We rent small robot arms by the week to workshops, training centres and trade-fair stands, where they are knocked and leaned on.
We need a hollow strain wave (harmonic drive) joint actuator with motor, gear, position sensing and drive in one module, so that we can swap a joint instead of repairing an arm.

1. Volume: 1,000 a year.
2. Output: 16 N m rated, 37 N m peak, 71 N m momentary, at 208 deg/s. It must hold 5.4 kg level, 300 mm from the axis.
3. A customer's weight on the arm puts 500 N sideways and a 62 N m tilting moment on the output bearing.
4. Supply: 48 V DC, 105 W at the rated point. Commands come by CAN. Power and bus must run on from joint to joint.
5. Duty: rated output for a third of the time in a 25 °C room, without cooling from our links.
6. Fixed link: a close socket of 80 mm bore, 25 mm long, with eight radial holes for M3 in 45° steps, 6 mm behind its front edge.
7. Moving link: a 6 mm flange with a 63 mm locating recess and eight holes for M3 on a 56 mm circle, at 30° and 60° in each quarter.
8. At most 120 mm long without plugs, and 1.3 kg.
9. A 9 mm cable bundle must pass through the middle without touching anything that turns at motor speed.
10. The output angle must be known at power-up, without a homing move.
11. With the supply cut, the joint need not hold, but the rated load may sink no faster than 60 deg/s.
12. Indoor use in any attitude, with workshop dust. No grease may leak.
13. Our technicians must be able to change the drive electronics without opening the gear.
14. This is a premium product: reliability comes before price.

We expect a maker with CNC turning, milling, grinding and sheet metal work, and suppliers for castings, mouldings, heat treatment, anodising, circuit boards, gears, motors and bearings.

**Design reasoning**

**What the arm asks of the joint**

- Holding: 5.4 kg × 9.81 × 0.3 m = 15.9 N m, just inside the 16 N m rating.
- Rated power: 16 N m × 3.63 rad/s = 58 W out of 105 W, so 47 W become heat.
- Abuse: 71 N m of torque, or 62 N m of tilting with 500 N sideways.

**Fitting a motor, a gear and a cable into an 80 mm socket**

1. *Everything sits on one axis, with the motor behind the gear.* A motor beside the cable tube would have about 31 mm of width. To match the D²L of a 65 × 14 mm ring motor it would be about 60 mm long, and it would still need a drive to the centre. The ring motor leaves the middle open.

2. *The gear is a bought hat-type set, 101 to 1.* The flexspline has 200 teeth and stands still. The circular spline has 202 and is the output. A cup's fixing flange would take the space inside the 41.7 mm flexspline bore, where the front motor bearing now sits. The hat's brim turns outward and is clamped in the 80 mm body.

3. *The ratio suits the motor.* At 70% efficiency the motor gives 16 / (101 × 0.7) = 0.23 N m rated and 0.52 N m peak, at 3,500 rpm. The frameless kit is specified at 0.6 N m. A ratio of 51 would need 0.45 N m for the rated load, with nearly four times the copper loss.

**A customer leaning on the output**

4. *One crossed roller bearing, 50 × 66 × 8 mm, carries the output.* Its equivalent load is 500 + 2 × 62,000 / 58 = 2.6 kN, against a rating of 5.1 kN. Two ball bearings with their ball planes 10 mm apart would each see 6.2 kN from the moment alone. A ring nut clamps the inner ring. The brim pinches the outer ring through a shim chosen at assembly.

5. *Friction passes the torque through both bolted joints.*
   - Brim to casing: eight M2.5 at 1.9 kN give 8 × 1,900 × 0.15 × 0.036 = 82 N m.
   - Output: the link's eight M3, class 12.9, at 3.7 kN give 8 × 3,700 × 0.15 × 0.028 = 124 N m.
   - The brim and the circular spline each have one dowel in a radial slot, so that the spigot alone does the centring.
   - The M2.5 joint opens only at 15.2 kN × (40² + 33.5²) / (4 × 40) = 259 N m of tilting. It sees 62 + 500 × 0.0115 = 68 N m.

**Keeping the cam centred in its teeth**

6. *At nominal sizes, the locating diameters from cam to circular spline are light presses of about 0.01 to 0.02 mm.* Only two bearing rings there have play: the front motor bearing's outer ring, so that it can float, and the rear one's inner ring. With 0.005 mm of radial play at each, the cam can run 0.005 × (1 + 2 × 22.1 / 33.4) = 0.012 mm off centre.

7. *The motor shaft runs in two sealed 20 × 32 × 7 mm bearings.* The rear one is fixed in the casing. The front one floats in a plate nested inside the flexspline, under a 50 N wave washer. The rotor hub spaces their inner rings. The carrier of the motor's code ring is also the nut that clamps the stack.

**Two speeds round one cable**

8. *A tube fixed to the output passes through the motor shaft.* Its 11 mm bore takes the 9 mm bundle. Its 14 mm outside clears the shaft's 16 mm bore by 1 mm, and still by 0.8 mm where it widens at the front. A small bearing in the back cover steadies its tail.

9. *The grease room has two lip seals.* One runs slowly on the 54 mm output hub. The other turns with the cam at π × 0.017 × 3,500 / 60 = 3.1 m/s, so it runs on a hardened, ground steel sleeve. Three O-rings and sealant round the bearing plate close the still joints, except the front motor bearing's 0.01 mm sliding fit. That bearing's own seals close its inside, but not this fit, so the plate's seat needs an O-ring that still lets the bearing float.

**Knowing the angle, and letting the load down**

10. *Two magnetic code rings face the two sides of one board.* A sensor on the motor alone could not tell which of 101 turns the output is in. One shared board saves the length of a second. Each ring has a 0.5 mm gap. The faces on casing, tube and carriers that set it are held to ±0.03 mm, but the encoder seat has only the general ±0.1 mm, and the board's thickness also counts on the motor's side. The seat needs ±0.03 mm too, and the limits of both gaps must be worked out against the sensors' range.

11. *The drive is one board under the back cover.* Two power sockets and two CAN sockets stand in the cover's windows, so joints chain without a splitter. Without supply, a transistor closes the motor windings through 4.5 ohm and the motor brakes the falling load.

12. *The motor's leads go outside a closed collar.* Three phase wires and two thermistor wires pass a grommet 35.2 mm from the axis. The collar, 65 mm outside, keeps them off the spinning code ring carrier.

**Making 1,000 a year**

- Casing, gear housing, covers, carriers, rotor hub, encoder seat and bearing plate: 6061-T6, turned, then milled or drilled where needed. Die casting would need tools, and the seats would have to be machined anyway.
- Output hub, ring nut and motor shaft: 7075-T6, for their fine threads and bearing seats.
- Seal sleeve: C45, turned, hardened and plunge-ground.
- Boards: FR4, four layers, assembled by a supplier.
- Bought: gear set, motor kit, bearings, seals, code rings, snap rings, thread inserts, dust sheet, sockets, rubber caps and screws.

**Assembly, from the gear backwards**

1. Press the output bearing and seal into the housing. Wind the thread inserts into the hub. Fit the hub and ring nut, then the circular spline.
2. Choose the shim, then fit the flexspline, bearing plate and wave washer.
3. Enter the wave generator with its shaft from the front. Slide on the rotor from behind and set its screws.
4. Press the rear motor bearing into the casing and fit its snap ring, then bond in the stator with its leads through the grommet. Guide the casing over the rotor and bolt it.
5. Screw on the motor's code ring carrier, and lock it through the collar's key hole.
6. Pass the cable tube through from the front, screw down its disc and fit the tube's snap ring.
7. Fit the encoder seat and board, then the output's code ring carrier, whose gap is still visible.
8. Fit the control board and plug in the leads. Slip the dust sheet over the sockets, sticky side out, and close the back cover on to it.

For service, unplug the joint and draw the cable bundle out of the tube's rear end; three screws then free the back cover. Three standoffs, one screw and two plugs free the control board. The gear and both code rings stay untouched.

**Check against the brief**

1. Volume: 1,000 a year is about 20 a week, which suits the processes chosen. Whether the maker and the suppliers have that capacity must be asked.
2. Torque and speed: the motor's 0.6 N m covers the 0.52 N m peak, and both friction joints exceed 71 N m, but the one at the casing by only 11 N m, so its faces must be free of grease. Torque, speed and efficiency are to be tested. An emergency stop from full speed is estimated to load the gear with up to 63 N m, so a load with more inertia than 5.4 × 0.3² = 0.49 kg m² must run slower.
3. Tilting: met in the bearing and the casing joint.
4. Supply: 48 V, CAN and chaining are met. The 15 A power sockets feed six joints at the rated 2.2 A, but only two at the 5.7 A peak. The arm's supply must be limited to 15 A, so that the first socket can't overheat, and the arm's control must keep the joints' total current below that: two at peak and two at rated load already draw 15.8 A. The 105 W is to be tested.
5. Duty: missed by estimate. The surface sheds about 0.036 m² × 12.2 W/m²K = 0.44 W/K, so 47 / 3 = 16 W warms the case by 36 K, to 61 °C, or more because the links cover part of it. Without their 0.009 m² it is 16 / (0.027 × 12.2) = 49 K, so 74 °C. The drive cuts its current when its board passes 70 °C, and metal this hot burns a resting hand. The back cover needs cooling ribs and the bare metal a slotted plastic guard, both sized by a heat test. They add girth and mass, so the joint must enter its 80 mm socket from behind, where your links must be checked for room, and get the guard in front of it afterwards. Continuous rated running needs a link that carries heat away.
6. Fixed link: the pattern is met, and each M3 carries 71 / (8 × 0.04) = 222 N. The general tolerance, ±0.3 mm, is too wide for a close socket, so the casing is held to 80 h7, which is 79.97 to 80.00 mm. The gear housing, the brim and the back cover are 79.8 mm, so that they pass through the socket. A bore of 80 H7 would leave at most 0.03 + 0.03 = 0.06 mm of play, but your socket's own limits must still be agreed.
7. Moving link: met. The general ±0.3 mm could keep the 63 mm locating rim out of its recess, so the rim is held to h7, which is 62.97 to 63.00 mm. Frequent link changes would wear bare aluminium threads, and stripped threads would drop the arm, so the output hub has eight steel thread inserts. M3 × 25 screws engage their full 4.5 mm.
8. Size and mass: met as modelled, at 106.3 mm over the CAN sockets and an estimated 1.2 kg, of which made and bought parts are 0.6 kg each. The ribs and guard may add at most 13.7 mm of length and 0.1 kg; whether they stay within that mass must still be checked.
9. Cable: met, with an 11 mm bore.
10. Angle at power-up: met by the output's code ring, once calibrated.
11. Sinking: estimated at 37 to 50 deg/s, to be tested. The resistors are not meant for a joint that is driven backwards for long, so their heating must be worked out for customers who keep pushing an unpowered arm.
12. Grease: not met until the bearing plate's seat has its O-ring, then to be tested with the output up, down and level, since any attitude is allowed. Dust: to be proved in a dust test. The cover's windows alone would leave gaps of up to (7.5 − 3.5) / 2 + 1.4 = 3.4 mm beside the sockets, so that swarf could reach the boards. A 0.5 mm silicone sheet inside the cover's floor is cut to each socket's outline, which leaves no gap at nominal sizes. It also covers the lamp hole and lets the light through. Each joint comes with four rubber caps, which the model leaves out, and every unused socket must wear one.
13. Service: met.
14. Price: not costed. Reliability: not shown; the lives of gear, bearings and seals at 3,500 rpm must be calculated from their makers' data and proved by an endurance test.

The tightest point is the cam's centring. With the pieces at mid-tolerance I estimate 0.019 mm, against 0.021 mm allowed by the gear, so the first units must be measured. At the limits it is missed: the 0.02 mm zones of the casing's and the plate's bearing seats alone add 0.01 × (1 + 2 × 22.1 / 33.4) = 0.023 mm to the 0.012 mm of play. The hub's and the motor shaft's zones add more. All these zones must be tightened, or the pieces matched by measurement, before release.

The model that follows doesn't yet include the ribs and the guard named under point 5, nor the O-ring in the bearing plate's seat, nor the tighter limits for the encoder seat and the cam's centring. These, the arm's current limit under point 4 and your socket's limits under point 6 must be settled before a joint goes out to your customers.

design.py (build123d, millimetres) builds the pieces and their assembly, and ends with product, the parts list, where each made piece names the folder of its shop programs. Its other words: bodies: what moves as one, the first standing still; joins: how the copies of a body hold; joints: a tree, each at 0 in the pose drawn; couples: gears, screws, belts and cables; cables: drawn only; order: each copy with the way it comes from, and how far; show: about six seconds of the product at work; stands: false if it is held, hung or bolted down; mounted: what a wall, door or bench holds; part_of: the larger machine; yearly: how many are made in a year; spec: the ratings, loads, sizes and flows of such a product; drives: what moves each axis; tools: tool points with their payload; unit: two parts of one bought reducer or screw; tolerances: datums, sizes and fits that matter, by piece. Part 1 of 2:

FILE: design.py
"""Hollow-shaft strain wave joint actuator, 80 mm: frameless motor, 101 to 1 hat gear, two absolute encoders and a servo drive.

Every round piece is drawn about its own z axis, with +z toward the output. Stations (..._Z) are measured from the casing's front face.
A turned section is a list of corners from rear to front: (diameter, z) or (diameter, z, chamfer).
"""
import math

from build123d import *


# ---- Threads, fits and seals
PITCH = {2: 0.4, 2.5: 0.45, 3: 0.5, 3.65: 0.5}  # the last takes an M3 thread insert
CLEARANCE = {2: 2.2, 2.5: 2.9, 3: 3.4}
FINE_PITCH, RELIEF_W, RELIEF_DEPTH = 0.75, 1.3, 0.55  # the two lock nut threads
TAP_RUN_OUT, REAM_STOCK = 1.2, 0.2  # drilled depth under a blind thread; left on the diameter for the reamer
EDGE, LEAD_IN = 0.3, 0.5
PUSH, SLIP, PLAY, BOND, COVER_PLAY = 0.01, 0.02, 0.04, 0.1, 0.1  # clearances on the diameter
# Every register between cam and circular spline is a light press, held to IT6. Only the motor's floating outer ring and its rear inner ring have play,
# which lets the cam run 0.012 off centre at nominal sizes.
REGISTER_GRIP, PRESS_GRIP, SEAL_GRIP = 0.01, 0.02, 0.2  # interferences on the diameter
CORD, GROOVE_W, GROOVE_DEPTH, GROOVE_LAND = 1, 1.3, 0.8, 0.1  # O-rings, squeezed 20%
DOWEL_D, DOWEL_L, DOWEL_FLOOR, DOWEL_SLOT = 3, 8, 0.5, 0.6  # one to a joint, in a radial slot, so that the spigot alone centres it
BODY_D, PASS_D, BOLT_PCD, BOLTS = 80, 79.8, 72, 8  # the fixed link's socket holds the casing; gear housing, brim and back cover pass through it
BOLT_STAGGER = 180 / BOLTS

# ---- Bearings
ROLLER_BORE, ROLLER_OD, ROLLER_W = 50, 66, 8  # slim crossed roller bearing, type 5008
ROLLER_PITCH_D, ROLLER_D, ROLLERS = 58, 3, 48
SHIM_OD, SHIM_T, ROLLER_NIP = 65.8, 0.2, 0.02  # the shim is picked at assembly, from 0.1 to 0.4, so that the brim pinches the outer ring by 0.02 to 0.04
BALL_BORE, BALL_OD, BALL_W = 20, 32, 7  # 6804-2RS
TAIL_BORE, TAIL_OD, TAIL_W = 15, 21, 4  # 6702
SHIELD_T = 0.5
WASHER_OD, WASHER_ID, WASHER_T, WASHER_H = 31.6, 26.4, 0.4, 1.6  # wave washer, 3 high when free
SNAP_GROOVE_W, SNAP_T, SNAP_B = 1.3, 1.2, 1.8  # snap rings without lugs
SNAP_GROOVE_D, SNAP_GAP, TUBE_GROOVE_D, TUBE_SNAP_GAP = 33.2, 8, 14.4, 3  # SB 32 in a bore, SW 15 on a shaft

# ---- Strain wave gear set, supplied with this joint's flanges and holes; its locating diameters are H6 and h6, and its brim's rim is h7
RATIO = 101
BRIM_T, BRIM_ID, BRIM_SPIGOT, BRIM_RECESS = 3.5, 62, 3.8, 2
BRIM_DOWEL_ANGLE, BRIM_DOWEL_IN = -101.25, 5  # it backs the friction that passes the torque to the casing
DIAPHRAGM_Z, FLEX_WALL, FLEX_BORE, FLEX_L = 3, 0.3, 41.7, 32.8
FLEX_TEETH_D, FLEX_TEETH_W, SPLINE_TEETH_D = 43, 7, 43.2
OUTPUT_D, OUTPUT_PCD, OUTPUT_HOLES, SPLINE_T = 63, 56, 12, 8.5
PILOT_D, PILOT_L, PILOT_END_GAP = 44, 2.2, 0.2
SPLINE_SPIGOT_D, SPLINE_SPIGOT_L, HUB_DOWEL_ANGLE, HUB_DOWEL_IN = 48, 3.2, 15, 3.5
CAM_MAJOR, CAM_MINOR, CAM_BORE, CAM_T = 30.7, 29.9, 21, 8
CAM_PCD, CAM_SCREWS, CAM_SCREW_ANGLE, CAM_THREAD = 26, 4, 45, 4.5
WAVE_W, WAVE_INNER_D, WAVE_OUTER_D, WAVE_BALL_D, WAVE_BALLS = 6.2, 33.5, 39.5, 4, 23

# ---- Gear housing
HOUSING_L, HOUSING_MOUTH_D = 23.5, 65
SEAL_BORE, SEAL_OD, SEAL_W = 54, 60, 3  # a slim seal, as made for strain wave gears; its seat and its land are the bearing's shoulders too
BRIM_SEAT_W, BRIM_SEAT_DEPTH, BRIM_SCREW_L = 6, 4.5, 22
CASE_SEAT_D, CASE_SEAT_DEPTH, CASE_SCREW_L = 5.2, 9, 25

# ---- Output hub and ring nut
HUB_BORE, HUB_FLANGE_D, HUB_FLANGE_T, HUB_THREAD = 45, 62, 8, 6  # the threads are blind, so that no screw can reach the seal
INSERT_D, INSERT_L = 3.65, 4.5  # steel thread inserts for the moving link's M3, which are changed often
NUT_D, NUT_T, NUT_SLOTS, NUT_SLOT_W, NUT_SLOT_DEPTH = 56, 3.2, 4, 5, 1.2

# ---- Flexspline cover
DISC_T, DISC_SCREWS, DISC_SCREW_L, DISC_SINK_D = 5.5, 4, 16, 4.2
RECESS_W, RECESS_DEPTH, RECESS_R = 9, 3.2, 1.5
TUBE_D, TUBE_BORE, TUBE_MOUTH = 14, 11, 1
TUBE_REAR_LAND, TUBE_RAMP = 20, 1.5  # the ramps lead the rings on to each land
TUBE_SEAL_BORE, TUBE_SEAL_OD, TUBE_SEAL_W = 17, 23, 3  # its lip clears the tube's rear land, groove and flat on the way in
SEAL_SLEEVE_L, SEAL_RAMP_L, SEAL_RAMP_DROP = 4.2, 1.2, 0.4  # the lip runs at 3.1 m/s on hardened, plunge-ground steel
FLAT_W, FLAT_DEPTH = 3, 0.5  # under the set screws

# ---- Frameless motor
STATOR_D, STATOR_L, STATOR_BORE, AIR_GAP = 65, 14, 44, 0.5
SLOTS, POLES, YOKE_T, TOOTH_W, TIP_T, SLOT_MOUTH = 18, 20, 2.2, 3.4, 1, 1.6
COIL_T, COIL_END, COIL_FROM, COIL_TO = 2, 2.8, 23.2, 29.4
END_RING_D, END_RING_BORE, REAR_END_L, FRONT_END_L, END_CAP_T = 62, 59.6, 5.5, 3.7, 1.2
TABS, TAB_W, TAB_H, TAB_ANGLE, SEAM_ANGLE = 6, 2.5, 3, 45, 70
MAGNET_BORE, MAGNET_T, MAGNET_GAP = 36, 1.8, 0.8

# ---- Stator casing
CASING_L, SPIGOT_L, STEP_D, STEP_DEPTH = 29, 3.5, 67, 1.5
STATOR_DEPTH, SHOULDER_D = 18.5, 62.5
BOSS_D, BOSS_FOOT_D, BOSS_DEPTH, BOSS_MARGIN, BOSS_LIP_D = 36, 37, 20, 1.3, 29
BEARING_END_PLAY = 0.1  # behind the rear bearing, which the wave washer draws forward against its snap ring
HOLLOW_D, HOLLOW_FROM, HOLLOW_TO = 71, 20.5, 27.5  # relief behind the stator's shoulder
FLOOR_T, CASING_RIBS, CASING_RIB_W, CASING_RIB_ANGLE = 1.5, 3, 3, -5
RIM_THREAD, MOUNT_THREAD, MOUNT_Z = 8, 4.5, -6
VENT_D, VENT_R, VENT_ANGLE = 6, 26.5, -47
GUARD_OD, GUARD_ID, GUARD_LIP, GUARD_THREAD, KEY_HOLE_D = 65, 55, 1, 5.5, 4  # a collar between the motor's leads and the spinning carrier
LEAD_X, LEAD_Y, LEAD_HOLE_D, LEAD_HOLE_DEPTH = 1.3, -35.2, 4.5, 10  # the leads' way, outside the collar; x as on the control board
LEAD_CHANNEL_W = 8  # along the stator's seat and through its shoulder, where the leads pass as the stator goes in
GROMMET_BORE, GROMMET_OD, GROMMET_L, GROMMET_FLANGE_T = 3.5, 5.4, 5, 1

# ---- Bearing plate, motor shaft and rotor hub
PLATE_WEB_T, PLATE_RIM_ID, PLATE_HUB_D, PLATE_LIP_D, PLATE_LIP_T, PLATE_NOSE = 1.2, 63.5, 36, 26.6, 1.6, 1
PLATE_PLAY = 0.1  # in front of the plate, so that the brim always seats; sealant fills it
SHAFT_BORE, NECK_D, SHAFT_FLANGE_D, SHAFT_FLANGE_T, SHAFT_PILOT_L = 16, 22, 30, 3, 4
LOCK_THREAD_L, SHAFT_LAND_D, SHAFT_LAND_L = 4, 19, 5
HEAD_ROOM_D, HEAD_ROOM_W, HOLD_SLOT_W, HOLD_SLOT_DEPTH = 21, 3, 3, 1.2
DRUM_ID, DRUM_FLANGE_D, DRUM_FLANGE_T, GLUE_PORT_D, GLUE_PORT_Z = 33.4, 42, 1, 3, 3
SLEEVE_D, SLEEVE_END_D, SLEEVE_END_L, ROTOR_SET_Z, ROTOR_SET_ANGLES = 25, 23, 1, -3, (0, 180)
GLUE_PORT_ANGLES = (120, 300)
WEB_DEPTH, WEB_T, WEB_HOLES, WEB_HOLE_D, WEB_HOLE_ANGLE = 5, 3, 6, 3.5, 30

# ---- Encoder
CARRIER_HUB_D, CARRIER_HUB_L, CARRIER_STEP_D, CARRIER_STEP_L, CARRIER_D, CARRIER_T = 24, 5, 40, 3.5, 53, 3
CARRIER_PINS, CARRIER_PIN_D, CARRIER_PIN_PCD, CARRIER_NOSE_D, CARRIER_SET_ANGLE = 3, 2.5, 48, 23.4, 60
CARRIER_LIP_D, CARRIER_LIP_L, CARRIER_SET_L = 37, 1, 6
# One code ring faces each side of the board. Both are cut for the iC-MU150, whose two Hall rows read 32 and 31 pole pairs
CODE_OD, CODE_ID, CODE_T = 34, 20, 1.5
POLE_PAIRS, POLE_W, TRACK_PITCH, SENSOR_H, READ_GAP = 32, 1.5, 3.6, 0.9, 0.5
SENSOR_R = POLE_PAIRS * POLE_W / math.pi - TRACK_PITCH / 2  # midway between the master track, outside, and the nonius track
COLLAR_FLANGE_T, COLLAR_L, COLLAR_SET_Z, COLLAR_SET_ANGLE = 1.2, 6, -4.3, 90
SEAT_D, SEAT_ID, SEAT_WALL_H, SEAT_PCD = 63, 44, 4.3, 59
SEAT_FLOOR_T, SEAT_BOSS_D, SEAT_NOTCH_D, SEAT_SCREWS, SEAT_SCREW_ANGLE = 3, 5.5, 8, 6, 15
SEAT_DOWEL_D, SEAT_DOWEL_L, SEAT_DOWEL_IN, SEAT_DOWEL_ANGLE, SEAT_DOWEL_HOLE = 2, 6, 3.5, 165, 2.1
ENCODER_BOARD_D, ENCODER_BOARD_HOLE = 55, 19.5

# ---- Control board and back cover; their +x points to the board's flat
BOARD_T, BOARD_D, BOARD_FLAT, BOARD_HOLE, BOARD_SCREW_HOLE = 1.6, 75, 32.5, 16.5, 2.7
LEAD_FLAT, PROP_ANGLE = 34.5, 230  # a second flat lets the leads by, and a fourth screw bears the plugging force between the power sockets
PILLARS, PILLAR_PCD, PILLAR_ANGLE, PILLAR_AF = 3, 50, 60, 5
PILLAR_L, PILLAR_STUD, PILLAR_THREAD = 6, 6, 4.5
PILLAR_GAP = 0.1  # the cover's rim seats on the casing first, and takes any knock; its floor springs this far under the screws
COVER_L, COVER_BORE, COVER_FLOOR_T, COVER_HOLE_D, COVER_EDGE, COVER_SINK_D = 35, 77, 2.5, 15.7, 0.8, 5.6
TAIL_BOSS_D, TAIL_LIP_T, TAIL_RELIEF_D, TAIL_RELIEF = 24, 1.5, 19, 0.4
BRIDGE_PITCH, PROBE_X, PROBE_HOLE = 11.5, 30.8, 1  # a plated probe hole to each phase, along the flat
RIDGE_X, RIDGE_L, RIDGE_W, RIDGE_H = 23.5, 36, 5, 4
GAP_PAD_L, GAP_PAD_T = 31, 1.5  # squeezed by a quarter on the transistors
SHEET_T = 0.5  # the dust sheet on the cover's floor, which clears the phase socket by 0.3
POWER_R, POWER_ANGLES, POWER_WINDOW = 30, (201, 246), (9, 13.5)
BUS_R, BUS_ANGLES, BUS_WINDOW = 24, (155, 117), (7.5, 11.5)
WINDOW_R, LAMP_R, LAMP_ANGLE, LAMP_HOLE_D = 1.5, 20, 206, 3

# ---- Sockets and plugs, (depth, width, height); sockets that face sideways have their mouth at the origin
XT30, XT30_PITCH, XT30_PIN_HOLE = (5.2, 10.2, 9.4), 5, 1.8
NANO, NANO_PITCH, NANO_PIN_HOLE, NANO_PEG_HOLE, NANO_PEG = (3.5, 8.4, 9.9), 2.5, 1.2, 1.3, (-1.34, 1.25)
NANO_CATCH, NANO_OFFSET = (1.2, 2.4, 1), 1.4  # the socket stands off the middle of its window, which leaves room for the plug's latch
MR30, MR30_PITCH, MR30_PIN_HOLE, MR30_PIN_X, MR30_PLUG_OUT = (9, 11.5, 5.3), 3.5, 1.9, -13.2, 6.5
MR30_EAR, MR30_PEG_HOLE, MR30_PEG_X, MR30_PEG_PITCH = (2, 13.8, 0.4), 1, -3.2, 13
SH, SH_PITCH, SH_PLUG_OUT = (4.25, 4, 2.9), 1, 2
STACK_SOCKET, STACK_HEADER, STACK_PITCH, STACK_ROWS, STACK_PIN, STACK_PIN_L = (5.5, 3, 4.6), (5.1, 3.4, 3.4), 1.27, 4, 0.4, 3
SOCKET_WALL, PLUG_GRIP, PIN_L = 0.5, 0.04, 2.6
PLUG_REACH = 0.6  # of its socket's depth
PHASE_SOCKET, THERMISTOR_SOCKET, STACK_Y = (LEAD_X, -26.2), (12.5, -31), 22  # both mouths face the leads' flat; the stacking pair stands opposite
PHASE_WIRE_D, THIN_WIRE_D, PHASE_BEND, THIN_BEND = 1.3, 0.6, 4.2, 2.3

# ---- Stations
HOUSING_Z = BRIM_T
SHIM_Z = HOUSING_Z + BRIM_SPIGOT
ROLLER_Z = SHIM_Z + SHIM_T
HUB_Z = ROLLER_Z + ROLLER_W
SPLINE_Z = HOUSING_Z + HOUSING_L
DISC_Z = SPLINE_Z + SPLINE_T
CAM_Z = FLEX_L - 0.2 - CAM_T
PLATE_Z = -STEP_DEPTH
WASHER_Z = BRIM_RECESS - PLATE_PLAY - PLATE_WEB_T + PLATE_LIP_T
FRONT_BEARING_Z = WASHER_Z + WASHER_H
SHAFT_Z = FRONT_BEARING_Z + BALL_W
STATOR_Z = -STATOR_DEPTH
SNAP_Z = -BOSS_DEPTH - BOSS_MARGIN - SNAP_T
SNAP_GROOVE_Z = SNAP_Z + SNAP_T - SNAP_GROOVE_W
REAR_BEARING_Z = SNAP_Z - BALL_W
BOSS_LIP_Z = REAR_BEARING_Z - BEARING_END_PLAY
CASING_END_Z = -CASING_L - SPIGOT_L
CARRIER_L = CARRIER_HUB_L + CARRIER_STEP_L + CARRIER_T
CODE_Z = REAR_BEARING_Z - CARRIER_L
SEAT_Z = CODE_Z - CODE_T - READ_GAP - SENSOR_H - BOARD_T
COLLAR_Z = SEAT_Z - SENSOR_H - READ_GAP  # the output ring's carrier stops here, on the tube's snap ring
GUARD_Z = SEAT_Z + SEAT_WALL_H
COVER_Z = -CASING_L
BACK_Z = COVER_Z - COVER_L
PARTS_Z = BACK_Z + COVER_FLOOR_T + PILLAR_GAP + PILLAR_L
BOARD_Z = PARTS_Z + BOARD_T

# ---- Pose
OUTPUT_CLOCK, REAR_CLOCK = 30, -35
AXIS = Location(Plane(origin=(0, 0, BODY_D / 2), x_dir=(0, 0, 1), z_dir=(1, 0, 0)))
UP = (Align.CENTER, Align.CENTER, Align.MIN)
DOWN = (Align.CENTER, Align.CENTER, Align.MAX)


def polar(radius, angle):
    return radius * math.cos(math.radians(angle)), radius * math.sin(math.radians(angle))


def spaced(count, start=0):
    return [start + k * 360 / count for k in range(count)]


def corners(side):
    """One side of a turned section as (diameter, z) points, with its chamfers worked out."""
    points = []
    for k, (d, z, *size) in enumerate(side):
        if not size:
            points.append((d, z))
            continue
        for next_d, next_z, *_ in (side[k - 1], side[k + 1]):
            share = size[0] / math.hypot((next_d - d) / 2, next_z - z)
            points.append((d + (next_d - d) * share, z + (next_z - z) * share))
    return points


def sides(outside, inside):
    """Outside and bore of a turned section, each from the rear face to the front face, with the chamfers at both faces."""
    return tuple(corners([other[0][:2], *side, other[-1][:2]])[1:-1] for side, other in ((outside, inside), (inside, outside)))


def half_section(outside, inside):
    outer, inner = sides(outside, inside)
    with BuildSketch(Plane.XZ) as section:
        with BuildLine():
            Polyline([(d / 2, z) for d, z in outer + inner[::-1]], close=True)
        make_face()
    return section.sketch


def band(inner_d, outer_d, z, width):
    """The section of a plain ring or groove, from z forward."""
    return half_section([(outer_d, z), (outer_d, z + width)], [(inner_d, z), (inner_d, z + width)])


def tapped_hole(size, depth):
    """A blind tapped hole at each current location, with its lead-in and the tap drill's run-out."""
    with Locations((0, 0, EDGE)):
        CounterSinkHole(size / 2, size / 2 + 2 * EDGE, depth + EDGE, counter_sink_angle=90)
    Hole((size - PITCH[size]) / 2, depth + TAP_RUN_OUT)


def dowel_hole(d, depth, grip=PRESS_GRIP):
    """A blind reamed hole at each current location, for a dowel that is pressed in to depth."""
    with Locations((0, 0, EDGE)):
        CounterSinkHole((d - grip) / 2, d / 2 + 2 * EDGE, depth + DOWEL_FLOOR + EDGE, counter_sink_angle=90)
    Hole((d - REAM_STOCK) / 2, depth + 2 * DOWEL_FLOOR)


def dowel_slot(pcd, angle):
    with BuildSketch() as slot:
        with PolarLocations(pcd / 2, 1, angle):
            SlotCenterToCenter(DOWEL_SLOT, DOWEL_D + SLIP)
    return slot.sketch


def radial(radius, angle, z):
    """A place on a round face, with its z pointing outward."""
    return Location(Plane(origin=(*polar(radius, angle), z), x_dir=(0, 0, 1), z_dir=(*polar(1, angle), 0)))


# ---- Made pieces

FIXED_SEAT_D, FLOATING_SEAT_D = BALL_OD - REGISTER_GRIP, BALL_OD + PUSH
GUARD_END = GUARD_Z - GUARD_LIP
CASING_OUTSIDE = [(GUARD_OD, GUARD_END), (GUARD_OD, CASING_END_Z), (COVER_BORE - COVER_PLAY, CASING_END_Z, LEAD_IN),
                  (COVER_BORE - COVER_PLAY, -CASING_L), (BODY_D, -CASING_L, EDGE), (BODY_D, 0, EDGE)]
CASING_INSIDE = [(SEAT_D, GUARD_END, EDGE), (SEAT_D, GUARD_Z), (GUARD_ID, GUARD_Z), (GUARD_ID, CASING_END_Z),
                 (BOSS_LIP_D, CASING_END_Z, EDGE), (BOSS_LIP_D, BOSS_LIP_Z), (FIXED_SEAT_D, BOSS_LIP_Z), (FIXED_SEAT_D, -BOSS_DEPTH, EDGE),
                 (SHOULDER_D, -BOSS_DEPTH), (SHOULDER_D, STATOR_Z), (STATOR_D + BOND, STATOR_Z), (STATOR_D + BOND, -STEP_DEPTH, EDGE),
                 (STEP_D, -STEP_DEPTH), (STEP_D, 0, EDGE)]
GUARD_ANGLES, GUARD_DOWEL_ANGLE = spaced(SEAT_SCREWS, REAR_CLOCK + SEAT_SCREW_ANGLE), REAR_CLOCK + SEAT_DOWEL_ANGLE
LEAD_R, LEAD_ANGLE = math.hypot(LEAD_X, LEAD_Y), REAR_CLOCK + math.degrees(math.atan2(LEAD_Y, LEAD_X))
LEAD_CHANNEL_R = (HOLLOW_D - LEAD_CHANNEL_W) / 2
CARRIER_SET_Z = -CARRIER_HUB_L - CARRIER_STEP_L / 2
KEY_HOLE = radial(GUARD_OD / 2, CARRIER_SET_ANGLE, REAR_BEARING_Z + CARRIER_SET_Z)
CASING_POCKET_R = 4


def casing_pockets():
    """The three pockets between the ribs of the casing's floor."""
    with BuildSketch() as pockets:
        Circle(SHOULDER_D / 2)
        Circle(BOSS_FOOT_D / 2, mode=Mode.SUBTRACT)
        with PolarLocations(BODY_D / 4, CASING_RIBS, CASING_RIB_ANGLE):
            Rectangle(BODY_D / 2, CASING_RIB_W, mode=Mode.SUBTRACT)
        fillet(pockets.vertices(), CASING_POCKET_R + 0.5)
    return pockets.sketch


def make_stator_casing():
    with BuildPart() as casing:
        revolve(half_section(CASING_OUTSIDE, CASING_INSIDE), Axis.Z)
        revolve(band(BOSS_LIP_D, SNAP_GROOVE_D, SNAP_GROOVE_Z, SNAP_GROOVE_W), Axis.Z, mode=Mode.SUBTRACT)
        # room for the end windings round the raised bearing boss, and the ribbed floor under it
        revolve(band(BOSS_D, SHOULDER_D, -HOLLOW_TO, HOLLOW_TO - BOSS_DEPTH), Axis.Z, mode=Mode.SUBTRACT)
        revolve(band(SHOULDER_D, HOLLOW_D, -HOLLOW_TO, HOLLOW_TO - HOLLOW_FROM), Axis.Z, mode=Mode.SUBTRACT)
        extrude(Pos(0, 0, CASING_END_Z + FLOOR_T) * casing_pockets(), -HOLLOW_TO - CASING_END_Z - FLOOR_T, dir=(0, 0, 1), mode=Mode.SUBTRACT)
        with Locations((*polar(VENT_R, VENT_ANGLE), CASING_END_Z + FLOOR_T)):
            Cylinder(VENT_D / 2, CASING_END_Z + FLOOR_T - GUARD_END, align=DOWN, mode=Mode.SUBTRACT)
        with Locations((*polar(LEAD_R, LEAD_ANGLE), CASING_END_Z)):
            Cylinder(LEAD_HOLE_D / 2, LEAD_HOLE_DEPTH, align=UP, mode=Mode.SUBTRACT)
        with Locations(polar(LEAD_CHANNEL_R, LEAD_ANGLE)):
            Cylinder(LEAD_CHANNEL_W / 2, HOLLOW_FROM, align=DOWN, mode=Mode.SUBTRACT)
        # the collar carries the encoder seat, and lets a key reach the carrier's set screw
        with Locations([Location((*polar(SEAT_PCD / 2, a), GUARD_Z), (180, 0, 0)) for a in GUARD_ANGLES]):
            tapped_hole(2, GUARD_THREAD)
        with Locations(Location((*polar(SEAT_PCD / 2, GUARD_DOWEL_ANGLE), GUARD_Z), (180, 0, 0))):
            dowel_hole(SEAT_DOWEL_D, SEAT_DOWEL_IN, grip=0)  # an m6 pin in H7; it only clocks the seat
        with Locations(KEY_HOLE):
            Hole(KEY_HOLE_D / 2, GUARD_OD - GUARD_ID)
        with PolarLocations(BOLT_PCD / 2, BOLTS, BOLT_STAGGER):
            tapped_hole(2.5, RIM_THREAD)
        with Locations(polar(BOLT_PCD / 2, BRIM_DOWEL_ANGLE)):
            dowel_hole(DOWEL_D, BRIM_DOWEL_IN)
        # The fixed link is a close socket round the body, 25 long or more, which bears the tilting moment and carries off heat.
        # Its 8 radial M3 reach 4.5 into the casing at most, and pass the torque alone: 222 N each at 71 N m.
        with Locations([radial(BODY_D / 2, a, MOUNT_Z) for a in spaced(BOLTS)]):
            tapped_hole(3, MOUNT_THREAD)
    return casing.part


ROLLER_SEAT_D = ROLLER_OD - PRESS_GRIP
RIB_AT, MOUTH_AT = HUB_Z - HOUSING_Z - ROLLER_NIP, HUB_Z - HOUSING_Z + SEAL_W
HOUSING_OUTSIDE = [(PASS_D, 0, EDGE), (PASS_D, HOUSING_L, EDGE)]
HOUSING_INSIDE = [(ROLLER_SEAT_D, 0, EDGE), (ROLLER_SEAT_D, RIB_AT), (SEAL_OD, RIB_AT), (SEAL_OD, MOUTH_AT, EDGE), (HOUSING_MOUTH_D, MOUTH_AT), (HOUSING_MOUTH_D, HOUSING_L, EDGE)]


def make_gear_housing():
    with BuildPart() as housing:
        revolve(half_section(HOUSING_OUTSIDE, HOUSING_INSIDE), Axis.Z)
        with Locations((0, 0, HOUSING_L)):
            with PolarLocations(BOLT_PCD / 2, BOLTS):
                Hole(CLEARANCE[3] / 2)
            with PolarLocations(BOLT_PCD / 2, BOLTS, BOLT_STAGGER):
                CounterBoreHole(CLEARANCE[2.5] / 2, CASE_SEAT_D / 2, CASE_SEAT_DEPTH)
        # the seats of the brim's screws open inward
        with BuildSketch(Plane.XY.offset(HOUSING_L)):
            with PolarLocations(BOLT_PCD / 2 - BRIM_SEAT_W / 2, BOLTS):
                SlotCenterToCenter(BRIM_SEAT_W, BRIM_SEAT_W)
        extrude(amount=-BRIM_SEAT_DEPTH, mode=Mode.SUBTRACT)
    return housing.part


HUB_TOP, HUB_END = SPLINE_Z - HUB_Z, -ROLLER_W - NUT_T
HUB_REGISTER_AT, HUB_SEAT_D = HUB_TOP - SPLINE_SPIGOT_L - PILOT_END_GAP, ROLLER_BORE + REGISTER_GRIP
HUB_OUTSIDE = [(ROLLER_BORE - PUSH, HUB_END, LEAD_IN), (ROLLER_BORE - PUSH, -ROLLER_W), (HUB_SEAT_D, RELIEF_W - ROLLER_W), (HUB_SEAT_D, 0), (SEAL_BORE, 0, LEAD_IN),
               (SEAL_BORE, HUB_TOP - HUB_FLANGE_T), (HUB_FLANGE_D, HUB_TOP - HUB_FLANGE_T, EDGE), (HUB_FLANGE_D, HUB_TOP, EDGE)]
HUB_INSIDE = [(HUB_BORE, HUB_END, EDGE), (HUB_BORE, HUB_REGISTER_AT), (SPLINE_SPIGOT_D, HUB_REGISTER_AT), (SPLINE_SPIGOT_D, HUB_TOP, EDGE)]


def make_output_hub():
    with BuildPart() as hub:
        revolve(half_section(HUB_OUTSIDE, HUB_INSIDE), Axis.Z)
        revolve(band(ROLLER_BORE - 2 * RELIEF_DEPTH, SEAL_BORE, -ROLLER_W, RELIEF_W), Axis.Z, mode=Mode.SUBTRACT)
        with Locations((0, 0, HUB_TOP)):
            with PolarLocations(OUTPUT_PCD / 2, DISC_SCREWS):
                tapped_hole(3, HUB_THREAD)
            with Locations([polar(OUTPUT_PCD / 2, a) for a in LINK_ANGLES]):
                tapped_hole(INSERT_D, HUB_THREAD)
            with Locations(polar(OUTPUT_PCD / 2, HUB_DOWEL_ANGLE)):
                dowel_hole(DOWEL_D, HUB_DOWEL_IN)
    return hub.part


NUT_OUTSIDE = [(NUT_D, -NUT_T, EDGE), (NUT_D, 0, EDGE)]
NUT_INSIDE = [(ROLLER_BORE, -NUT_T), (ROLLER_BORE, 0)]


def make_ring_nut():
    with BuildPart() as nut:
        revolve(half_section(NUT_OUTSIDE, NUT_INSIDE), Axis.Z)
        # notches for the socket wrench
        with PolarLocations(NUT_D / 2 - NUT_SLOT_DEPTH + NUT_SLOT_W / 2, NUT_SLOTS):
            Hole(NUT_SLOT_W / 2)
    return nut.part


TUBE_END = BACK_Z - DISC_Z
TUBE_LAND_D, TUBE_SEAT_D, TUBE_FRONT_LAND = TAIL_BORE - PUSH, TAIL_BORE + PRESS_GRIP, PILOT_L + SEAL_SLEEVE_L
DISC_OUTSIDE = [(TUBE_D, TUBE_END), (TUBE_LAND_D, TUBE_END + TUBE_RAMP), (TUBE_LAND_D, TUBE_END + TUBE_REAR_LAND), (TUBE_D, TUBE_END + TUBE_REAR_LAND + TUBE_RAMP),
                (TUBE_D, -TUBE_FRONT_LAND - TUBE_RAMP), (TUBE_SEAT_D, -TUBE_FRONT_LAND), (TUBE_SEAT_D, -PILOT_L), (PILOT_D - SLIP, -PILOT_L, EDGE),
                (PILOT_D - SLIP, 0), (OUTPUT_D, 0, EDGE), (OUTPUT_D, DISC_T, EDGE)]
DISC_INSIDE = [(TUBE_BORE, TUBE_END, LEAD_IN), (TUBE_BORE, DISC_T, TUBE_MOUTH)]
TUBE_FLAT_Z, TUBE_GROOVE_Z = COLLAR_Z + COLLAR_SET_Z - DISC_Z, COLLAR_Z + SNAP_T - SNAP_GROOVE_W - DISC_Z
LINK_ANGLES = [a for a in spaced(OUTPUT_HOLES) if a not in spaced(DISC_SCREWS)]


def disc_recesses():
    """The four screw recesses, open to the rim with rounded corners."""
    with BuildSketch() as face:
        Circle(OUTPUT_D / 2)
        with PolarLocations(OUTPUT_PCD / 2 + RECESS_W / 2, DISC_SCREWS):
            SlotCenterToCenter(RECESS_W, RECESS_W, mode=Mode.SUBTRACT)
        fillet([v for v in face.vertices() if math.hypot(v.X, v.Y) > OUTPUT_D / 2 - EDGE], RECESS_R)
    with BuildSketch() as recesses:
        Circle(OUTPUT_D / 2 + 1)
        add(face.sketch, mode=Mode.SUBTRACT)
    return recesses.sketch


def make_flexspline_cover():
    with BuildPart() as cover:
        revolve(half_section(DISC_OUTSIDE, DISC_INSIDE), Axis.Z)
        revolve(band(PILOT_D - 2 * GROOVE_DEPTH, OUTPUT_D, -GROOVE_LAND - GROOVE_W, GROOVE_W), Axis.Z, mode=Mode.SUBTRACT)
        revolve(band(TUBE_GROOVE_D, OUTPUT_D, TUBE_GROOVE_Z, SNAP_GROOVE_W), Axis.Z, mode=Mode.SUBTRACT)
        extrude(Pos(0, 0, DISC_T) * disc_recesses(), RECESS_DEPTH, dir=(0, 0, -1), mode=Mode.SUBTRACT)
        with PolarLocations(OUTPUT_PCD / 2, DISC_SCREWS):
            Hole(CLEARANCE[3] / 2)
        # the moving link is screwed on here: 8 M3 on a 56 circle, class 12.9, which reach 19 to 20 below the face (M3 x 25 through 5 to 6 of link) and so fill the thread inserts, which end at 18.8
        with Locations([(*polar(OUTPUT_PCD / 2, a), DISC_T) for a in LINK_ANGLES]):
            CounterSinkHole(CLEARANCE[3] / 2, DISC_SINK_D / 2, counter_sink_angle=90)
        with Locations(radial(TAIL_BORE / 2 - FLAT_DEPTH, COLLAR_SET_ANGLE, TUBE_FLAT_Z)):
            Box(FLAT_W, TAIL_BORE, 1, align=UP, mode=Mode.SUBTRACT)
    return cover.part


SEAL_SLEEVE_OUTSIDE = [(TUBE_SEAL_BORE - 2 * SEAL_RAMP_DROP, -SEAL_SLEEVE_L), (TUBE_SEAL_BORE, SEAL_RAMP_L - SEAL_SLEEVE_L), (TUBE_SEAL_BORE, 0)]
SEAL_SLEEVE_INSIDE = [(TAIL_BORE, -SEAL_SLEEVE_L), (TAIL_BORE, 0, LEAD_IN)]


def make_seal_sleeve():
    with BuildPart() as sleeve:
        revolve(half_section(SEAL_SLEEVE_OUTSIDE, SEAL_SLEEVE_INSIDE), Axis.Z)
    return sleeve.part


PLATE_FACE, PLATE_TOP = BRIM_RECESS - PLATE_PLAY - PLATE_Z, SHAFT_Z + PLATE_NOSE - PLATE_Z
PLATE_OUTSIDE = [(STEP_D + REGISTER_GRIP, 0, EDGE), (STEP_D + REGISTER_GRIP, PLATE_FACE, EDGE), (PLATE_HUB_D, PLATE_FACE), (PLATE_HUB_D, PLATE_TOP, EDGE)]
PLATE_INSIDE = [(PLATE_RIM_ID, 0, EDGE), (PLATE_RIM_ID, PLATE_FACE - PLATE_WEB_T - 0.4), (PLATE_RIM_ID - 3, PLATE_FACE - PLATE_WEB_T), (PLATE_LIP_D, PLATE_FACE - PLATE_WEB_T, EDGE),
                (PLATE_LIP_D, WASHER_Z - PLATE_Z), (FLOATING_SEAT_D, WASHER_Z - PLATE_Z), (FLOATING_SEAT_D, PLATE_TOP, LEAD_IN)]


def make_bearing_plate():
    with BuildPart() as plate:
        revolve(half_section(PLATE_OUTSIDE, PLATE_INSIDE), Axis.Z)
    return plate.part


JOURNAL_D, FRONT_JOURNAL_D, CAM_PILOT_D = BALL_BORE - PUSH, BALL_BORE + REGISTER_GRIP, CAM_BORE + REGISTER_GRIP
SHAFT_THREAD_AT = REAR_BEARING_Z - SHAFT_Z
SHAFT_END, SHAFT_FACE = SHAFT_THREAD_AT - LOCK_THREAD_L - SHAFT_LAND_L, CAM_Z - SHAFT_Z
SHAFT_OUTSIDE = [(SHAFT_LAND_D - SLIP, SHAFT_END, EDGE), (SHAFT_LAND_D - SLIP, SHAFT_END + SHAFT_LAND_L), (JOURNAL_D, SHAFT_END + SHAFT_LAND_L + LEAD_IN),
                 (JOURNAL_D, -BALL_W - LEAD_IN), (FRONT_JOURNAL_D, -BALL_W), (FRONT_JOURNAL_D, 0), (NECK_D, 0), (NECK_D, SHAFT_FACE - SHAFT_FLANGE_T),
                 (SHAFT_FLANGE_D, SHAFT_FACE - SHAFT_FLANGE_T, EDGE), (SHAFT_FLANGE_D, SHAFT_FACE, EDGE), (CAM_PILOT_D, SHAFT_FACE), (CAM_PILOT_D, SHAFT_FACE + SHAFT_PILOT_L, LEAD_IN)]
HEAD_ROOM_AT = SHAFT_FACE - SHAFT_FLANGE_T - HEAD_ROOM_W
SHAFT_INSIDE = [(SHAFT_BORE, SHAFT_END, EDGE), (SHAFT_BORE, SHAFT_FACE + SHAFT_PILOT_L, LEAD_IN)]


def make_motor_shaft():
    with BuildPart() as shaft:
        revolve(half_section(SHAFT_OUTSIDE, SHAFT_INSIDE), Axis.Z)
        revolve(band(BALL_BORE - 2 * RELIEF_DEPTH, NECK_D, SHAFT_THREAD_AT, RELIEF_W), Axis.Z, mode=Mode.SUBTRACT)
        # room for the heads of the cam screws
        revolve(band(HEAD_ROOM_D, SHAFT_FLANGE_D, HEAD_ROOM_AT, HEAD_ROOM_W), Axis.Z, mode=Mode.SUBTRACT)
        # a tube wrench holds the shaft by this slot while its lock nut is turned
        with Locations((0, 0, SHAFT_END)):
            Box(BALL_BORE, HOLD_SLOT_W, HOLD_SLOT_DEPTH, align=UP, mode=Mode.SUBTRACT)
        with Locations((0, 0, SHAFT_FACE)):
            with PolarLocations(CAM_PCD / 2, CAM_SCREWS, CAM_SCREW_ANGLE):
                Hole(CLEARANCE[2] / 2, SHAFT_FLANGE_T)
        with Locations([radial(BALL_BORE / 2 - FLAT_DEPTH, a, ROTOR_SET_Z - SHAFT_Z) for a in ROTOR_SET_ANGLES]):
            Box(FLAT_W, BALL_BORE, 1, align=UP, mode=Mode.SUBTRACT)
    return shaft.part


SLEEVE_REAR, SLEEVE_FRONT = SNAP_Z - STATOR_Z, FRONT_BEARING_Z - STATOR_Z  # the sleeve spaces the two bearings
ROTOR_OUTSIDE = [(SLEEVE_END_D, SLEEVE_REAR), (SLEEVE_END_D, SLEEVE_REAR + SLEEVE_END_L), (SLEEVE_D, SLEEVE_REAR + SLEEVE_END_L, EDGE), (SLEEVE_D, -DRUM_FLANGE_T),
                 (DRUM_FLANGE_D, -DRUM_FLANGE_T, EDGE), (DRUM_FLANGE_D, 0), (MAGNET_BORE - BOND, 0), (MAGNET_BORE - BOND, STATOR_L, EDGE), (SLEEVE_D, STATOR_L),
                 (SLEEVE_D, SLEEVE_FRONT - SLEEVE_END_L, EDGE), (SLEEVE_END_D, SLEEVE_FRONT - SLEEVE_END_L), (SLEEVE_END_D, SLEEVE_FRONT)]
ROTOR_INSIDE = [(BALL_BORE + SLIP, SLEEVE_REAR, EDGE), (BALL_BORE + SLIP, SLEEVE_FRONT, EDGE)]
WEB_PCD, WEB_AT = (SLEEVE_D + DRUM_ID) / 2, STATOR_L - WEB_DEPTH - WEB_T


def make_rotor_hub():
    with BuildPart() as hub:
        revolve(half_section(ROTOR_OUTSIDE, ROTOR_INSIDE), Axis.Z)
        revolve(band(SLEEVE_D, DRUM_ID, WEB_AT + WEB_T, WEB_DEPTH), Axis.Z, mode=Mode.SUBTRACT)
        revolve(band(SLEEVE_D, DRUM_ID, -DRUM_FLANGE_T, DRUM_FLANGE_T + WEB_AT), Axis.Z, mode=Mode.SUBTRACT)
        with Locations((0, 0, WEB_AT + WEB_T)):
            with PolarLocations(WEB_PCD / 2, WEB_HOLES, WEB_HOLE_ANGLE):
                Hole(WEB_HOLE_D / 2, WEB_T)
        with Locations([radial(MAGNET_BORE / 2, a, GLUE_PORT_Z) for a in GLUE_PORT_ANGLES]):
            Hole(GLUE_PORT_D / 2, (MAGNET_BORE - WEB_PCD) / 2)
        with Locations([radial(BALL_BORE / 2 - 1, a, ROTOR_SET_Z - STATOR_Z) for a in ROTOR_SET_ANGLES]):
            Cylinder(2.5 / 2, (SLEEVE_D - BALL_BORE) / 2 + 1, align=UP, mode=Mode.SUBTRACT)
    return hub.part


CARRIER_DISC_AT, CARRIER_END = -CARRIER_HUB_L - CARRIER_STEP_L, -CARRIER_L - CARRIER_LIP_L
CARRIER_RELIEF_D, CARRIER_RELIEF_Z = BALL_BORE + 2 * EDGE, EDGE - CARRIER_HUB_L
CARRIER_OUTSIDE = [(CARRIER_LIP_D, CARRIER_END, EDGE), (CARRIER_LIP_D, -CARRIER_L), (CARRIER_D, -CARRIER_L, EDGE), (CARRIER_D, CARRIER_DISC_AT, EDGE),
                   (CARRIER_STEP_D, CARRIER_DISC_AT), (CARRIER_STEP_D, -CARRIER_HUB_L, EDGE), (CARRIER_HUB_D, -CARRIER_HUB_L), (CARRIER_HUB_D, (CARRIER_NOSE_D - CARRIER_HUB_D) / 2), (CARRIER_NOSE_D, 0)]
CARRIER_INSIDE = [(CODE_OD + PLAY, CARRIER_END, EDGE), (CODE_OD + PLAY, -CARRIER_L), (SHAFT_LAND_D, -CARRIER_L, EDGE),
                  (SHAFT_LAND_D, -LOCK_THREAD_L), (BALL_BORE, -LOCK_THREAD_L), (BALL_BORE, 0)]


def make_motor_ring_carrier():
    """It is also the lock nut that clamps both bearings and the rotor hub on the shaft."""
    with BuildPart() as carrier:
        revolve(half_section(CARRIER_OUTSIDE, CARRIER_INSIDE), Axis.Z)
        revolve(band(SHAFT_BORE, CARRIER_RELIEF_D, CARRIER_RELIEF_Z, RELIEF_W), Axis.Z, mode=Mode.SUBTRACT)
        # holes for the pin wrench
        with PolarLocations(CARRIER_PIN_PCD / 2, CARRIER_PINS, CARRIER_SET_ANGLE):
            Hole(CARRIER_PIN_D / 2)
        with Locations(radial(CARRIER_STEP_D / 2, CARRIER_SET_ANGLE, CARRIER_SET_Z)):
            CounterBoreHole(2 / 2, CLEARANCE[2] / 2, (CARRIER_STEP_D - SHAFT_LAND_D) / 2 - CARRIER_SET_L, CARRIER_STEP_D / 2)
    return carrier.part


COLLAR_D, COLLAR_FLANGE_AT = CODE_ID - PLAY, -CODE_T - COLLAR_FLANGE_T
COLLAR_OUTSIDE = [(COLLAR_D, -COLLAR_L, EDGE), (COLLAR_D, COLLAR_FLANGE_AT), (CODE_OD, COLLAR_FLANGE_AT, EDGE), (CODE_OD, -CODE_T), (COLLAR_D, -CODE_T), (COLLAR_D, 0, EDGE)]
COLLAR_INSIDE = [(TAIL_BORE + SLIP, -COLLAR_L, EDGE), (TAIL_BORE + SLIP, 0, EDGE)]


def make_output_ring_carrier():
    with BuildPart() as carrier:
        revolve(half_section(COLLAR_OUTSIDE, COLLAR_INSIDE), Axis.Z)
        with Locations(radial(COLLAR_D / 2, COLLAR_SET_ANGLE, COLLAR_SET_Z)):
            Hole(2 / 2, COLLAR_D / 2)
    return carrier.part


SEAT_OUTSIDE = [(SEAT_D - SLIP, -SEAT_FLOOR_T, EDGE), (SEAT_D - SLIP, SEAT_WALL_H, EDGE)]
SEAT_INSIDE = [(SEAT_ID, -SEAT_FLOOR_T), (SEAT_ID, 0), (ENCODER_BOARD_D + 0.2, 0), (ENCODER_BOARD_D + 0.2, SEAT_WALL_H, EDGE)]
SEAT_END, PILLAR_ANGLES = BOARD_Z - SEAT_Z, spaced(PILLARS, PILLAR_ANGLE)
BOSS_ANGLES = sorted([*PILLAR_ANGLES, PROP_ANGLE])


def make_encoder_seat():
    """The encoder board lies in its front, and the control board on the four bosses at its rear."""
    with BuildPart() as seat:
        revolve(half_section(SEAT_OUTSIDE, SEAT_INSIDE), Axis.Z)
        with Locations([polar(PILLAR_PCD / 2, a) for a in BOSS_ANGLES]):
            Cylinder(SEAT_BOSS_D / 2, -SEAT_END, align=DOWN)
            with Locations(Location((0, 0, SEAT_END), (180, 0, 0))):
                CounterSinkHole(2.5 / 2, 2.5 / 2 + EDGE, -SEAT_END, counter_sink_angle=90)
        with Locations((0, STACK_Y)):
            Cylinder(SEAT_NOTCH_D / 2, SEAT_FLOOR_T, align=DOWN, mode=Mode.SUBTRACT)
        with PolarLocations(SEAT_PCD / 2, SEAT_SCREWS, SEAT_SCREW_ANGLE):
            Hole(CLEARANCE[2] / 2)
        with Locations(polar(SEAT_PCD / 2, SEAT_DOWEL_ANGLE)):
            Hole(SEAT_DOWEL_HOLE / 2)
    return seat.part


COVER_FLOOR, TAIL_AT = -COVER_L + COVER_FLOOR_T, -COVER_L + TAIL_LIP_T
COVER_OUTSIDE = [(PASS_D, -COVER_L, COVER_EDGE), (PASS_D, 0, EDGE)]
COVER_INSIDE = [(COVER_HOLE_D, -COVER_L, EDGE), (COVER_HOLE_D, TAIL_AT - TAIL_RELIEF), (TAIL_RELIEF_D, TAIL_AT - TAIL_RELIEF), (TAIL_RELIEF_D, TAIL_AT),
                (TAIL_OD + PLAY, TAIL_AT), (TAIL_OD + PLAY, TAIL_AT + TAIL_W, EDGE), (TAIL_BOSS_D, TAIL_AT + TAIL_W), (TAIL_BOSS_D, COVER_FLOOR + RIDGE_H),
                (COVER_BORE, COVER_FLOOR + RIDGE_H), (COVER_BORE, 0, EDGE)]


def cover_floor(margin=0):
    """The floor is sunk round the bearing boss and the ridge that cools the transistors."""
    with BuildSketch() as floor:
        Circle(COVER_BORE / 2 - margin)
        Circle(TAIL_BOSS_D / 2 + margin, mode=Mode.SUBTRACT)
        with Locations((RIDGE_X, 0)):
            SlotOverall(RIDGE_L + 2 * margin, RIDGE_W + 2 * margin, rotation=90, mode=Mode.SUBTRACT)
    return floor.sketch


def make_back_cover():
    with BuildPart() as cover:
        revolve(half_section(COVER_OUTSIDE, COVER_INSIDE), Axis.Z)
        extrude(Pos(0, 0, COVER_FLOOR) * cover_floor(), RIDGE_H, dir=(0, 0, 1), mode=Mode.SUBTRACT)
        with BuildSketch(Plane.XY.offset(-COVER_L)):
            for radius, angles, window in ((POWER_R, POWER_ANGLES, POWER_WINDOW), (BUS_R, BUS_ANGLES, BUS_WINDOW)):
                with Locations([Location(polar(radius, a), a) for a in angles]):
                    RectangleRounded(*window, WINDOW_R)
            with Locations(polar(LAMP_R, LAMP_ANGLE)):
                Circle(LAMP_HOLE_D / 2)
        extrude(amount=COVER_FLOOR_T, mode=Mode.SUBTRACT)
        with Locations([Location((*polar(PILLAR_PCD / 2, a), -COVER_L), (180, 0, 0)) for a in PILLAR_ANGLES]):
            CounterSinkHole(BOARD_SCREW_HOLE / 2, COVER_SINK_D / 2, COVER_FLOOR_T, counter_sink_angle=90)
    return cover.part


# The control board is fitted with its parts toward the back cover, so its own y runs against the cover's.
POWER_PLACES = [Location(polar(POWER_R, -a), -a) for a in POWER_ANGLES]
BUS_PLACES = [Location(polar(BUS_R + NANO_OFFSET, -a), -a) for a in BUS_ANGLES]
PHASE_PLACE, THERMISTOR_PLACE = (Location((x, -y), 90) for x, y in (PHASE_SOCKET, THERMISTOR_SOCKET))


def make_control_board():
    with BuildPart() as board:
        with BuildSketch():
            Circle(BOARD_D / 2)
            with Locations((BOARD_FLAT, 0), Location((0, LEAD_FLAT), 90)):
                Rectangle(BOARD_D, BOARD_D, align=(Align.MIN, Align.CENTER), mode=Mode.SUBTRACT)
            Circle(BOARD_HOLE / 2, mode=Mode.SUBTRACT)
            with Locations([polar(PILLAR_PCD / 2, -a) for a in BOSS_ANGLES]):
                Circle(BOARD_SCREW_HOLE / 2, mode=Mode.SUBTRACT)
            with Locations([(PROBE_X, k * BRIDGE_PITCH) for k in (-1, 0, 1)]):
                Circle(PROBE_HOLE / 2, mode=Mode.SUBTRACT)
            for places, middle, pitch, count, hole in ((POWER_PLACES, (0, 0), XT30_PITCH, 2, XT30_PIN_HOLE),
                                                       (BUS_PLACES, (0, 0), NANO_PITCH, 3, NANO_PIN_HOLE), (BUS_PLACES, NANO_PEG, 0, 1, NANO_PEG_HOLE),
                                                       ([PHASE_PLACE], (MR30_PIN_X, 0), MR30_PITCH, 3, MR30_PIN_HOLE),
                                                       ([PHASE_PLACE], (MR30_PEG_X, 0), MR30_PEG_PITCH, 2, MR30_PEG_HOLE)):
                with Locations([place * Pos(*middle) for place in places]):
                    with GridLocations(0, pitch, 1, count):
                        Circle(hole / 2, mode=Mode.SUBTRACT)
        extrude(amount=BOARD_T)
    return board.part


def make_encoder_board():
    with BuildPart() as board:
        with BuildSketch():
            Circle(ENCODER_BOARD_D / 2)
            Circle(ENCODER_BOARD_HOLE / 2, mode=Mode.SUBTRACT)
            with PolarLocations(PILLAR_PCD / 2, PILLARS, PILLAR_ANGLE):
                Circle(BOARD_SCREW_HOLE / 2, mode=Mode.SUBTRACT)
        extrude(amount=BOARD_T)
    return board.part

# ---- Bought gear set

def make_flexspline():
    wall_d, spigot_d, hat_top = FLEX_BORE + 2 * FLEX_WALL, ROLLER_SEAT_D + REGISTER_GRIP, BRIM_T + BRIM_SPIGOT
    outside = [(PASS_D, 0, EDGE), (PASS_D, BRIM_T, EDGE), (spigot_d, BRIM_T), (spigot_d, hat_top, EDGE), (BRIM_ID, hat_top),
               (BRIM_ID, DIAPHRAGM_Z + FLEX_WALL), (wall_d, DIAPHRAGM_Z + FLEX_WALL, 0.8), (wall_d, FLEX_L - FLEX_TEETH_W - 1), (FLEX_TEETH_D, FLEX_L - FLEX_TEETH_W), (FLEX_TEETH_D, FLEX_L)]
    inside = [(STEP_D, 0, EDGE), (STEP_D, BRIM_RECESS), (BRIM_ID, BRIM_RECESS), (BRIM_ID, DIAPHRAGM_Z), (FLEX_BORE, DIAPHRAGM_Z, 1), (FLEX_BORE, FLEX_L)]
    with BuildPart() as hat:
        revolve(half_section(outside, inside), Axis.Z)
        revolve(band(ROLLER_OD - 2 * GROOVE_DEPTH, BODY_D, BRIM_T + (BRIM_SPIGOT - GROOVE_W) / 2, GROOVE_W), Axis.Z, mode=Mode.SUBTRACT)
        with PolarLocations(BOLT_PCD / 2, BOLTS):
            Hole(3 / 2)
        with PolarLocations(BOLT_PCD / 2, BOLTS, BOLT_STAGGER):
            Hole(CLEARANCE[2.5] / 2)
        extrude(dowel_slot(BOLT_PCD, BRIM_DOWEL_ANGLE), BRIM_T, mode=Mode.SUBTRACT)
    return hat.part


def make_circular_spline():
    recess_at = SPLINE_T - PILOT_L - PILOT_END_GAP
    outside = [(SPLINE_SPIGOT_D + REGISTER_GRIP, -SPLINE_SPIGOT_L, EDGE), (SPLINE_SPIGOT_D + REGISTER_GRIP, 0), (OUTPUT_D, 0, EDGE), (OUTPUT_D, SPLINE_T, EDGE)]
    inside = [(SPLINE_TEETH_D, -SPLINE_SPIGOT_L, LEAD_IN), (SPLINE_TEETH_D, recess_at), (PILOT_D, recess_at), (PILOT_D, SPLINE_T, EDGE)]
    with BuildPart() as spline:
        revolve(half_section(outside, inside), Axis.Z)
        revolve(band(SPLINE_SPIGOT_D - 2 * GROOVE_DEPTH, OUTPUT_D, -GROOVE_LAND - GROOVE_W, GROOVE_W), Axis.Z, mode=Mode.SUBTRACT)
        with PolarLocations(OUTPUT_PCD / 2, OUTPUT_HOLES):
            Hole(CLEARANCE[3] / 2)
        extrude(dowel_slot(OUTPUT_PCD, HUB_DOWEL_ANGLE), DOWEL_L - HUB_DOWEL_IN + DOWEL_FLOOR, mode=Mode.SUBTRACT)
    return spline.part


def make_wave_cam():
    with BuildPart() as cam:
        with BuildSketch():
            Ellipse(CAM_MAJOR / 2, CAM_MINOR / 2)
            Circle(CAM_BORE / 2, mode=Mode.SUBTRACT)
        extrude(amount=CAM_T)
        with Locations((0, 0, CAM_T)):
            Hole(TUBE_SEAL_OD / 2, TUBE_SEAL_W)
        rims = cam.edges().filter_by(GeomType.CIRCLE).sort_by(Axis.Z)
        chamfer([rims[0], rims[-1]], EDGE)
        with PolarLocations(CAM_PCD / 2, CAM_SCREWS, CAM_SCREW_ANGLE):
            Cylinder(2 / 2, CAM_THREAD, align=UP, mode=Mode.SUBTRACT)
    return cam.part


def make_flexible_bearing():
    with BuildPart() as bearing:
        with BuildSketch():
            Circle(WAVE_INNER_D / 2)
            Ellipse(CAM_MAJOR / 2, CAM_MINOR / 2, mode=Mode.SUBTRACT)
        extrude(amount=WAVE_W)
        outer_d = FLEX_BORE - PLAY
        revolve(half_section([(outer_d, 0, EDGE), (outer_d, WAVE_W, EDGE)], [(WAVE_OUTER_D, 0), (WAVE_OUTER_D, WAVE_W)]), Axis.Z)
        with Locations((0, 0, WAVE_W / 2)):
            with PolarLocations((WAVE_INNER_D + WAVE_OUTER_D) / 4, WAVE_BALLS, 4):
                Sphere(WAVE_BALL_D / 2, rotation=(0, 90, 0))
    return bearing.part


# ---- Bought motor kit

def make_stator_core():
    with BuildPart() as core:
        with BuildSketch():
            Circle(STATOR_D / 2)
            Circle(STATOR_D / 2 - YOKE_T, mode=Mode.SUBTRACT)
            Circle(STATOR_BORE / 2 + TIP_T)
            with PolarLocations(STATOR_D / 4 - YOKE_T / 4, SLOTS):
                Rectangle(STATOR_D / 2 - YOKE_T / 2, TOOTH_W)
            Circle(STATOR_BORE / 2, mode=Mode.SUBTRACT)
            with PolarLocations(STATOR_BORE / 2, SLOTS, 180 / SLOTS):
                Rectangle(3 * TIP_T, SLOT_MOUTH, mode=Mode.SUBTRACT)
            with Locations(polar(STATOR_D / 2, SEAM_ANGLE)):
                Circle(LEAD_IN, mode=Mode.SUBTRACT)  # stacking notch
        extrude(amount=STATOR_L)
    return core.part


def make_stator_winding():
    with BuildPart() as winding:
        with BuildSketch(*[Plane(radial(COIL_FROM, a, STATOR_L / 2)) for a in spaced(SLOTS)]):
            RectangleRounded(STATOR_L + 2 * COIL_END, TOOTH_W + 2 * COIL_T, COIL_END)
            Rectangle(STATOR_L, TOOTH_W, mode=Mode.SUBTRACT)
        extrude(amount=COIL_TO - COIL_FROM)
    return winding.part


def make_stator_rear_ring():
    """The pale end insulator, which carries the star point, the leads and the thermistor."""
    cap_bore = 2 * COIL_FROM
    with BuildPart() as ring:
        revolve(half_section([(END_RING_D, -REAR_END_L, EDGE), (END_RING_D, 0)],
                             [(cap_bore, -REAR_END_L), (cap_bore, END_CAP_T - REAR_END_L), (END_RING_BORE, END_CAP_T - REAR_END_L), (END_RING_BORE, 0)]), Axis.Z)
        with Locations((0, 0, -REAR_END_L)):
            with PolarLocations(END_RING_BORE / 2, TABS, TAB_ANGLE):
                Box(END_CAP_T, TAB_W, TAB_H, align=DOWN)
    return ring.part


def make_stator_front_ring():
    with BuildPart() as ring:
        revolve(half_section([(END_RING_D, 0), (END_RING_D, FRONT_END_L, LEAD_IN)], [(END_RING_BORE, 0), (END_RING_BORE, FRONT_END_L)]), Axis.Z)
    return ring.part


def make_rotor_magnets():
    outer_d = STATOR_BORE - 2 * AIR_GAP
    with BuildPart() as rotor:
        revolve(half_section([(outer_d, 0), (outer_d, STATOR_L)], [(MAGNET_BORE, 0, EDGE), (MAGNET_BORE, STATOR_L, EDGE)]), Axis.Z)
        with PolarLocations(outer_d / 2, POLES):
            Box(2 * MAGNET_T, MAGNET_GAP, STATOR_L, align=UP, mode=Mode.SUBTRACT)
    return rotor.part


# ---- Bought bearings, seals and small parts

RACE_GAP = 0.3  # from the pitch circle to each ring of the crossed roller bearing


def raceway():
    with BuildSketch(Plane.XZ) as square:
        with Locations((ROLLER_PITCH_D / 2, ROLLER_W / 2)):
            Rectangle(ROLLER_D + PLAY, ROLLER_D + PLAY, rotation=45)
    return square.sketch


def make_roller_outer_ring():
    bore = ROLLER_PITCH_D + 2 * RACE_GAP
    with BuildPart() as ring:
        revolve(half_section([(ROLLER_OD, 0, EDGE), (ROLLER_OD, ROLLER_W, EDGE)], [(bore, 0), (bore, ROLLER_W)]), Axis.Z)
        revolve(raceway(), Axis.Z, mode=Mode.SUBTRACT)
    return ring.part
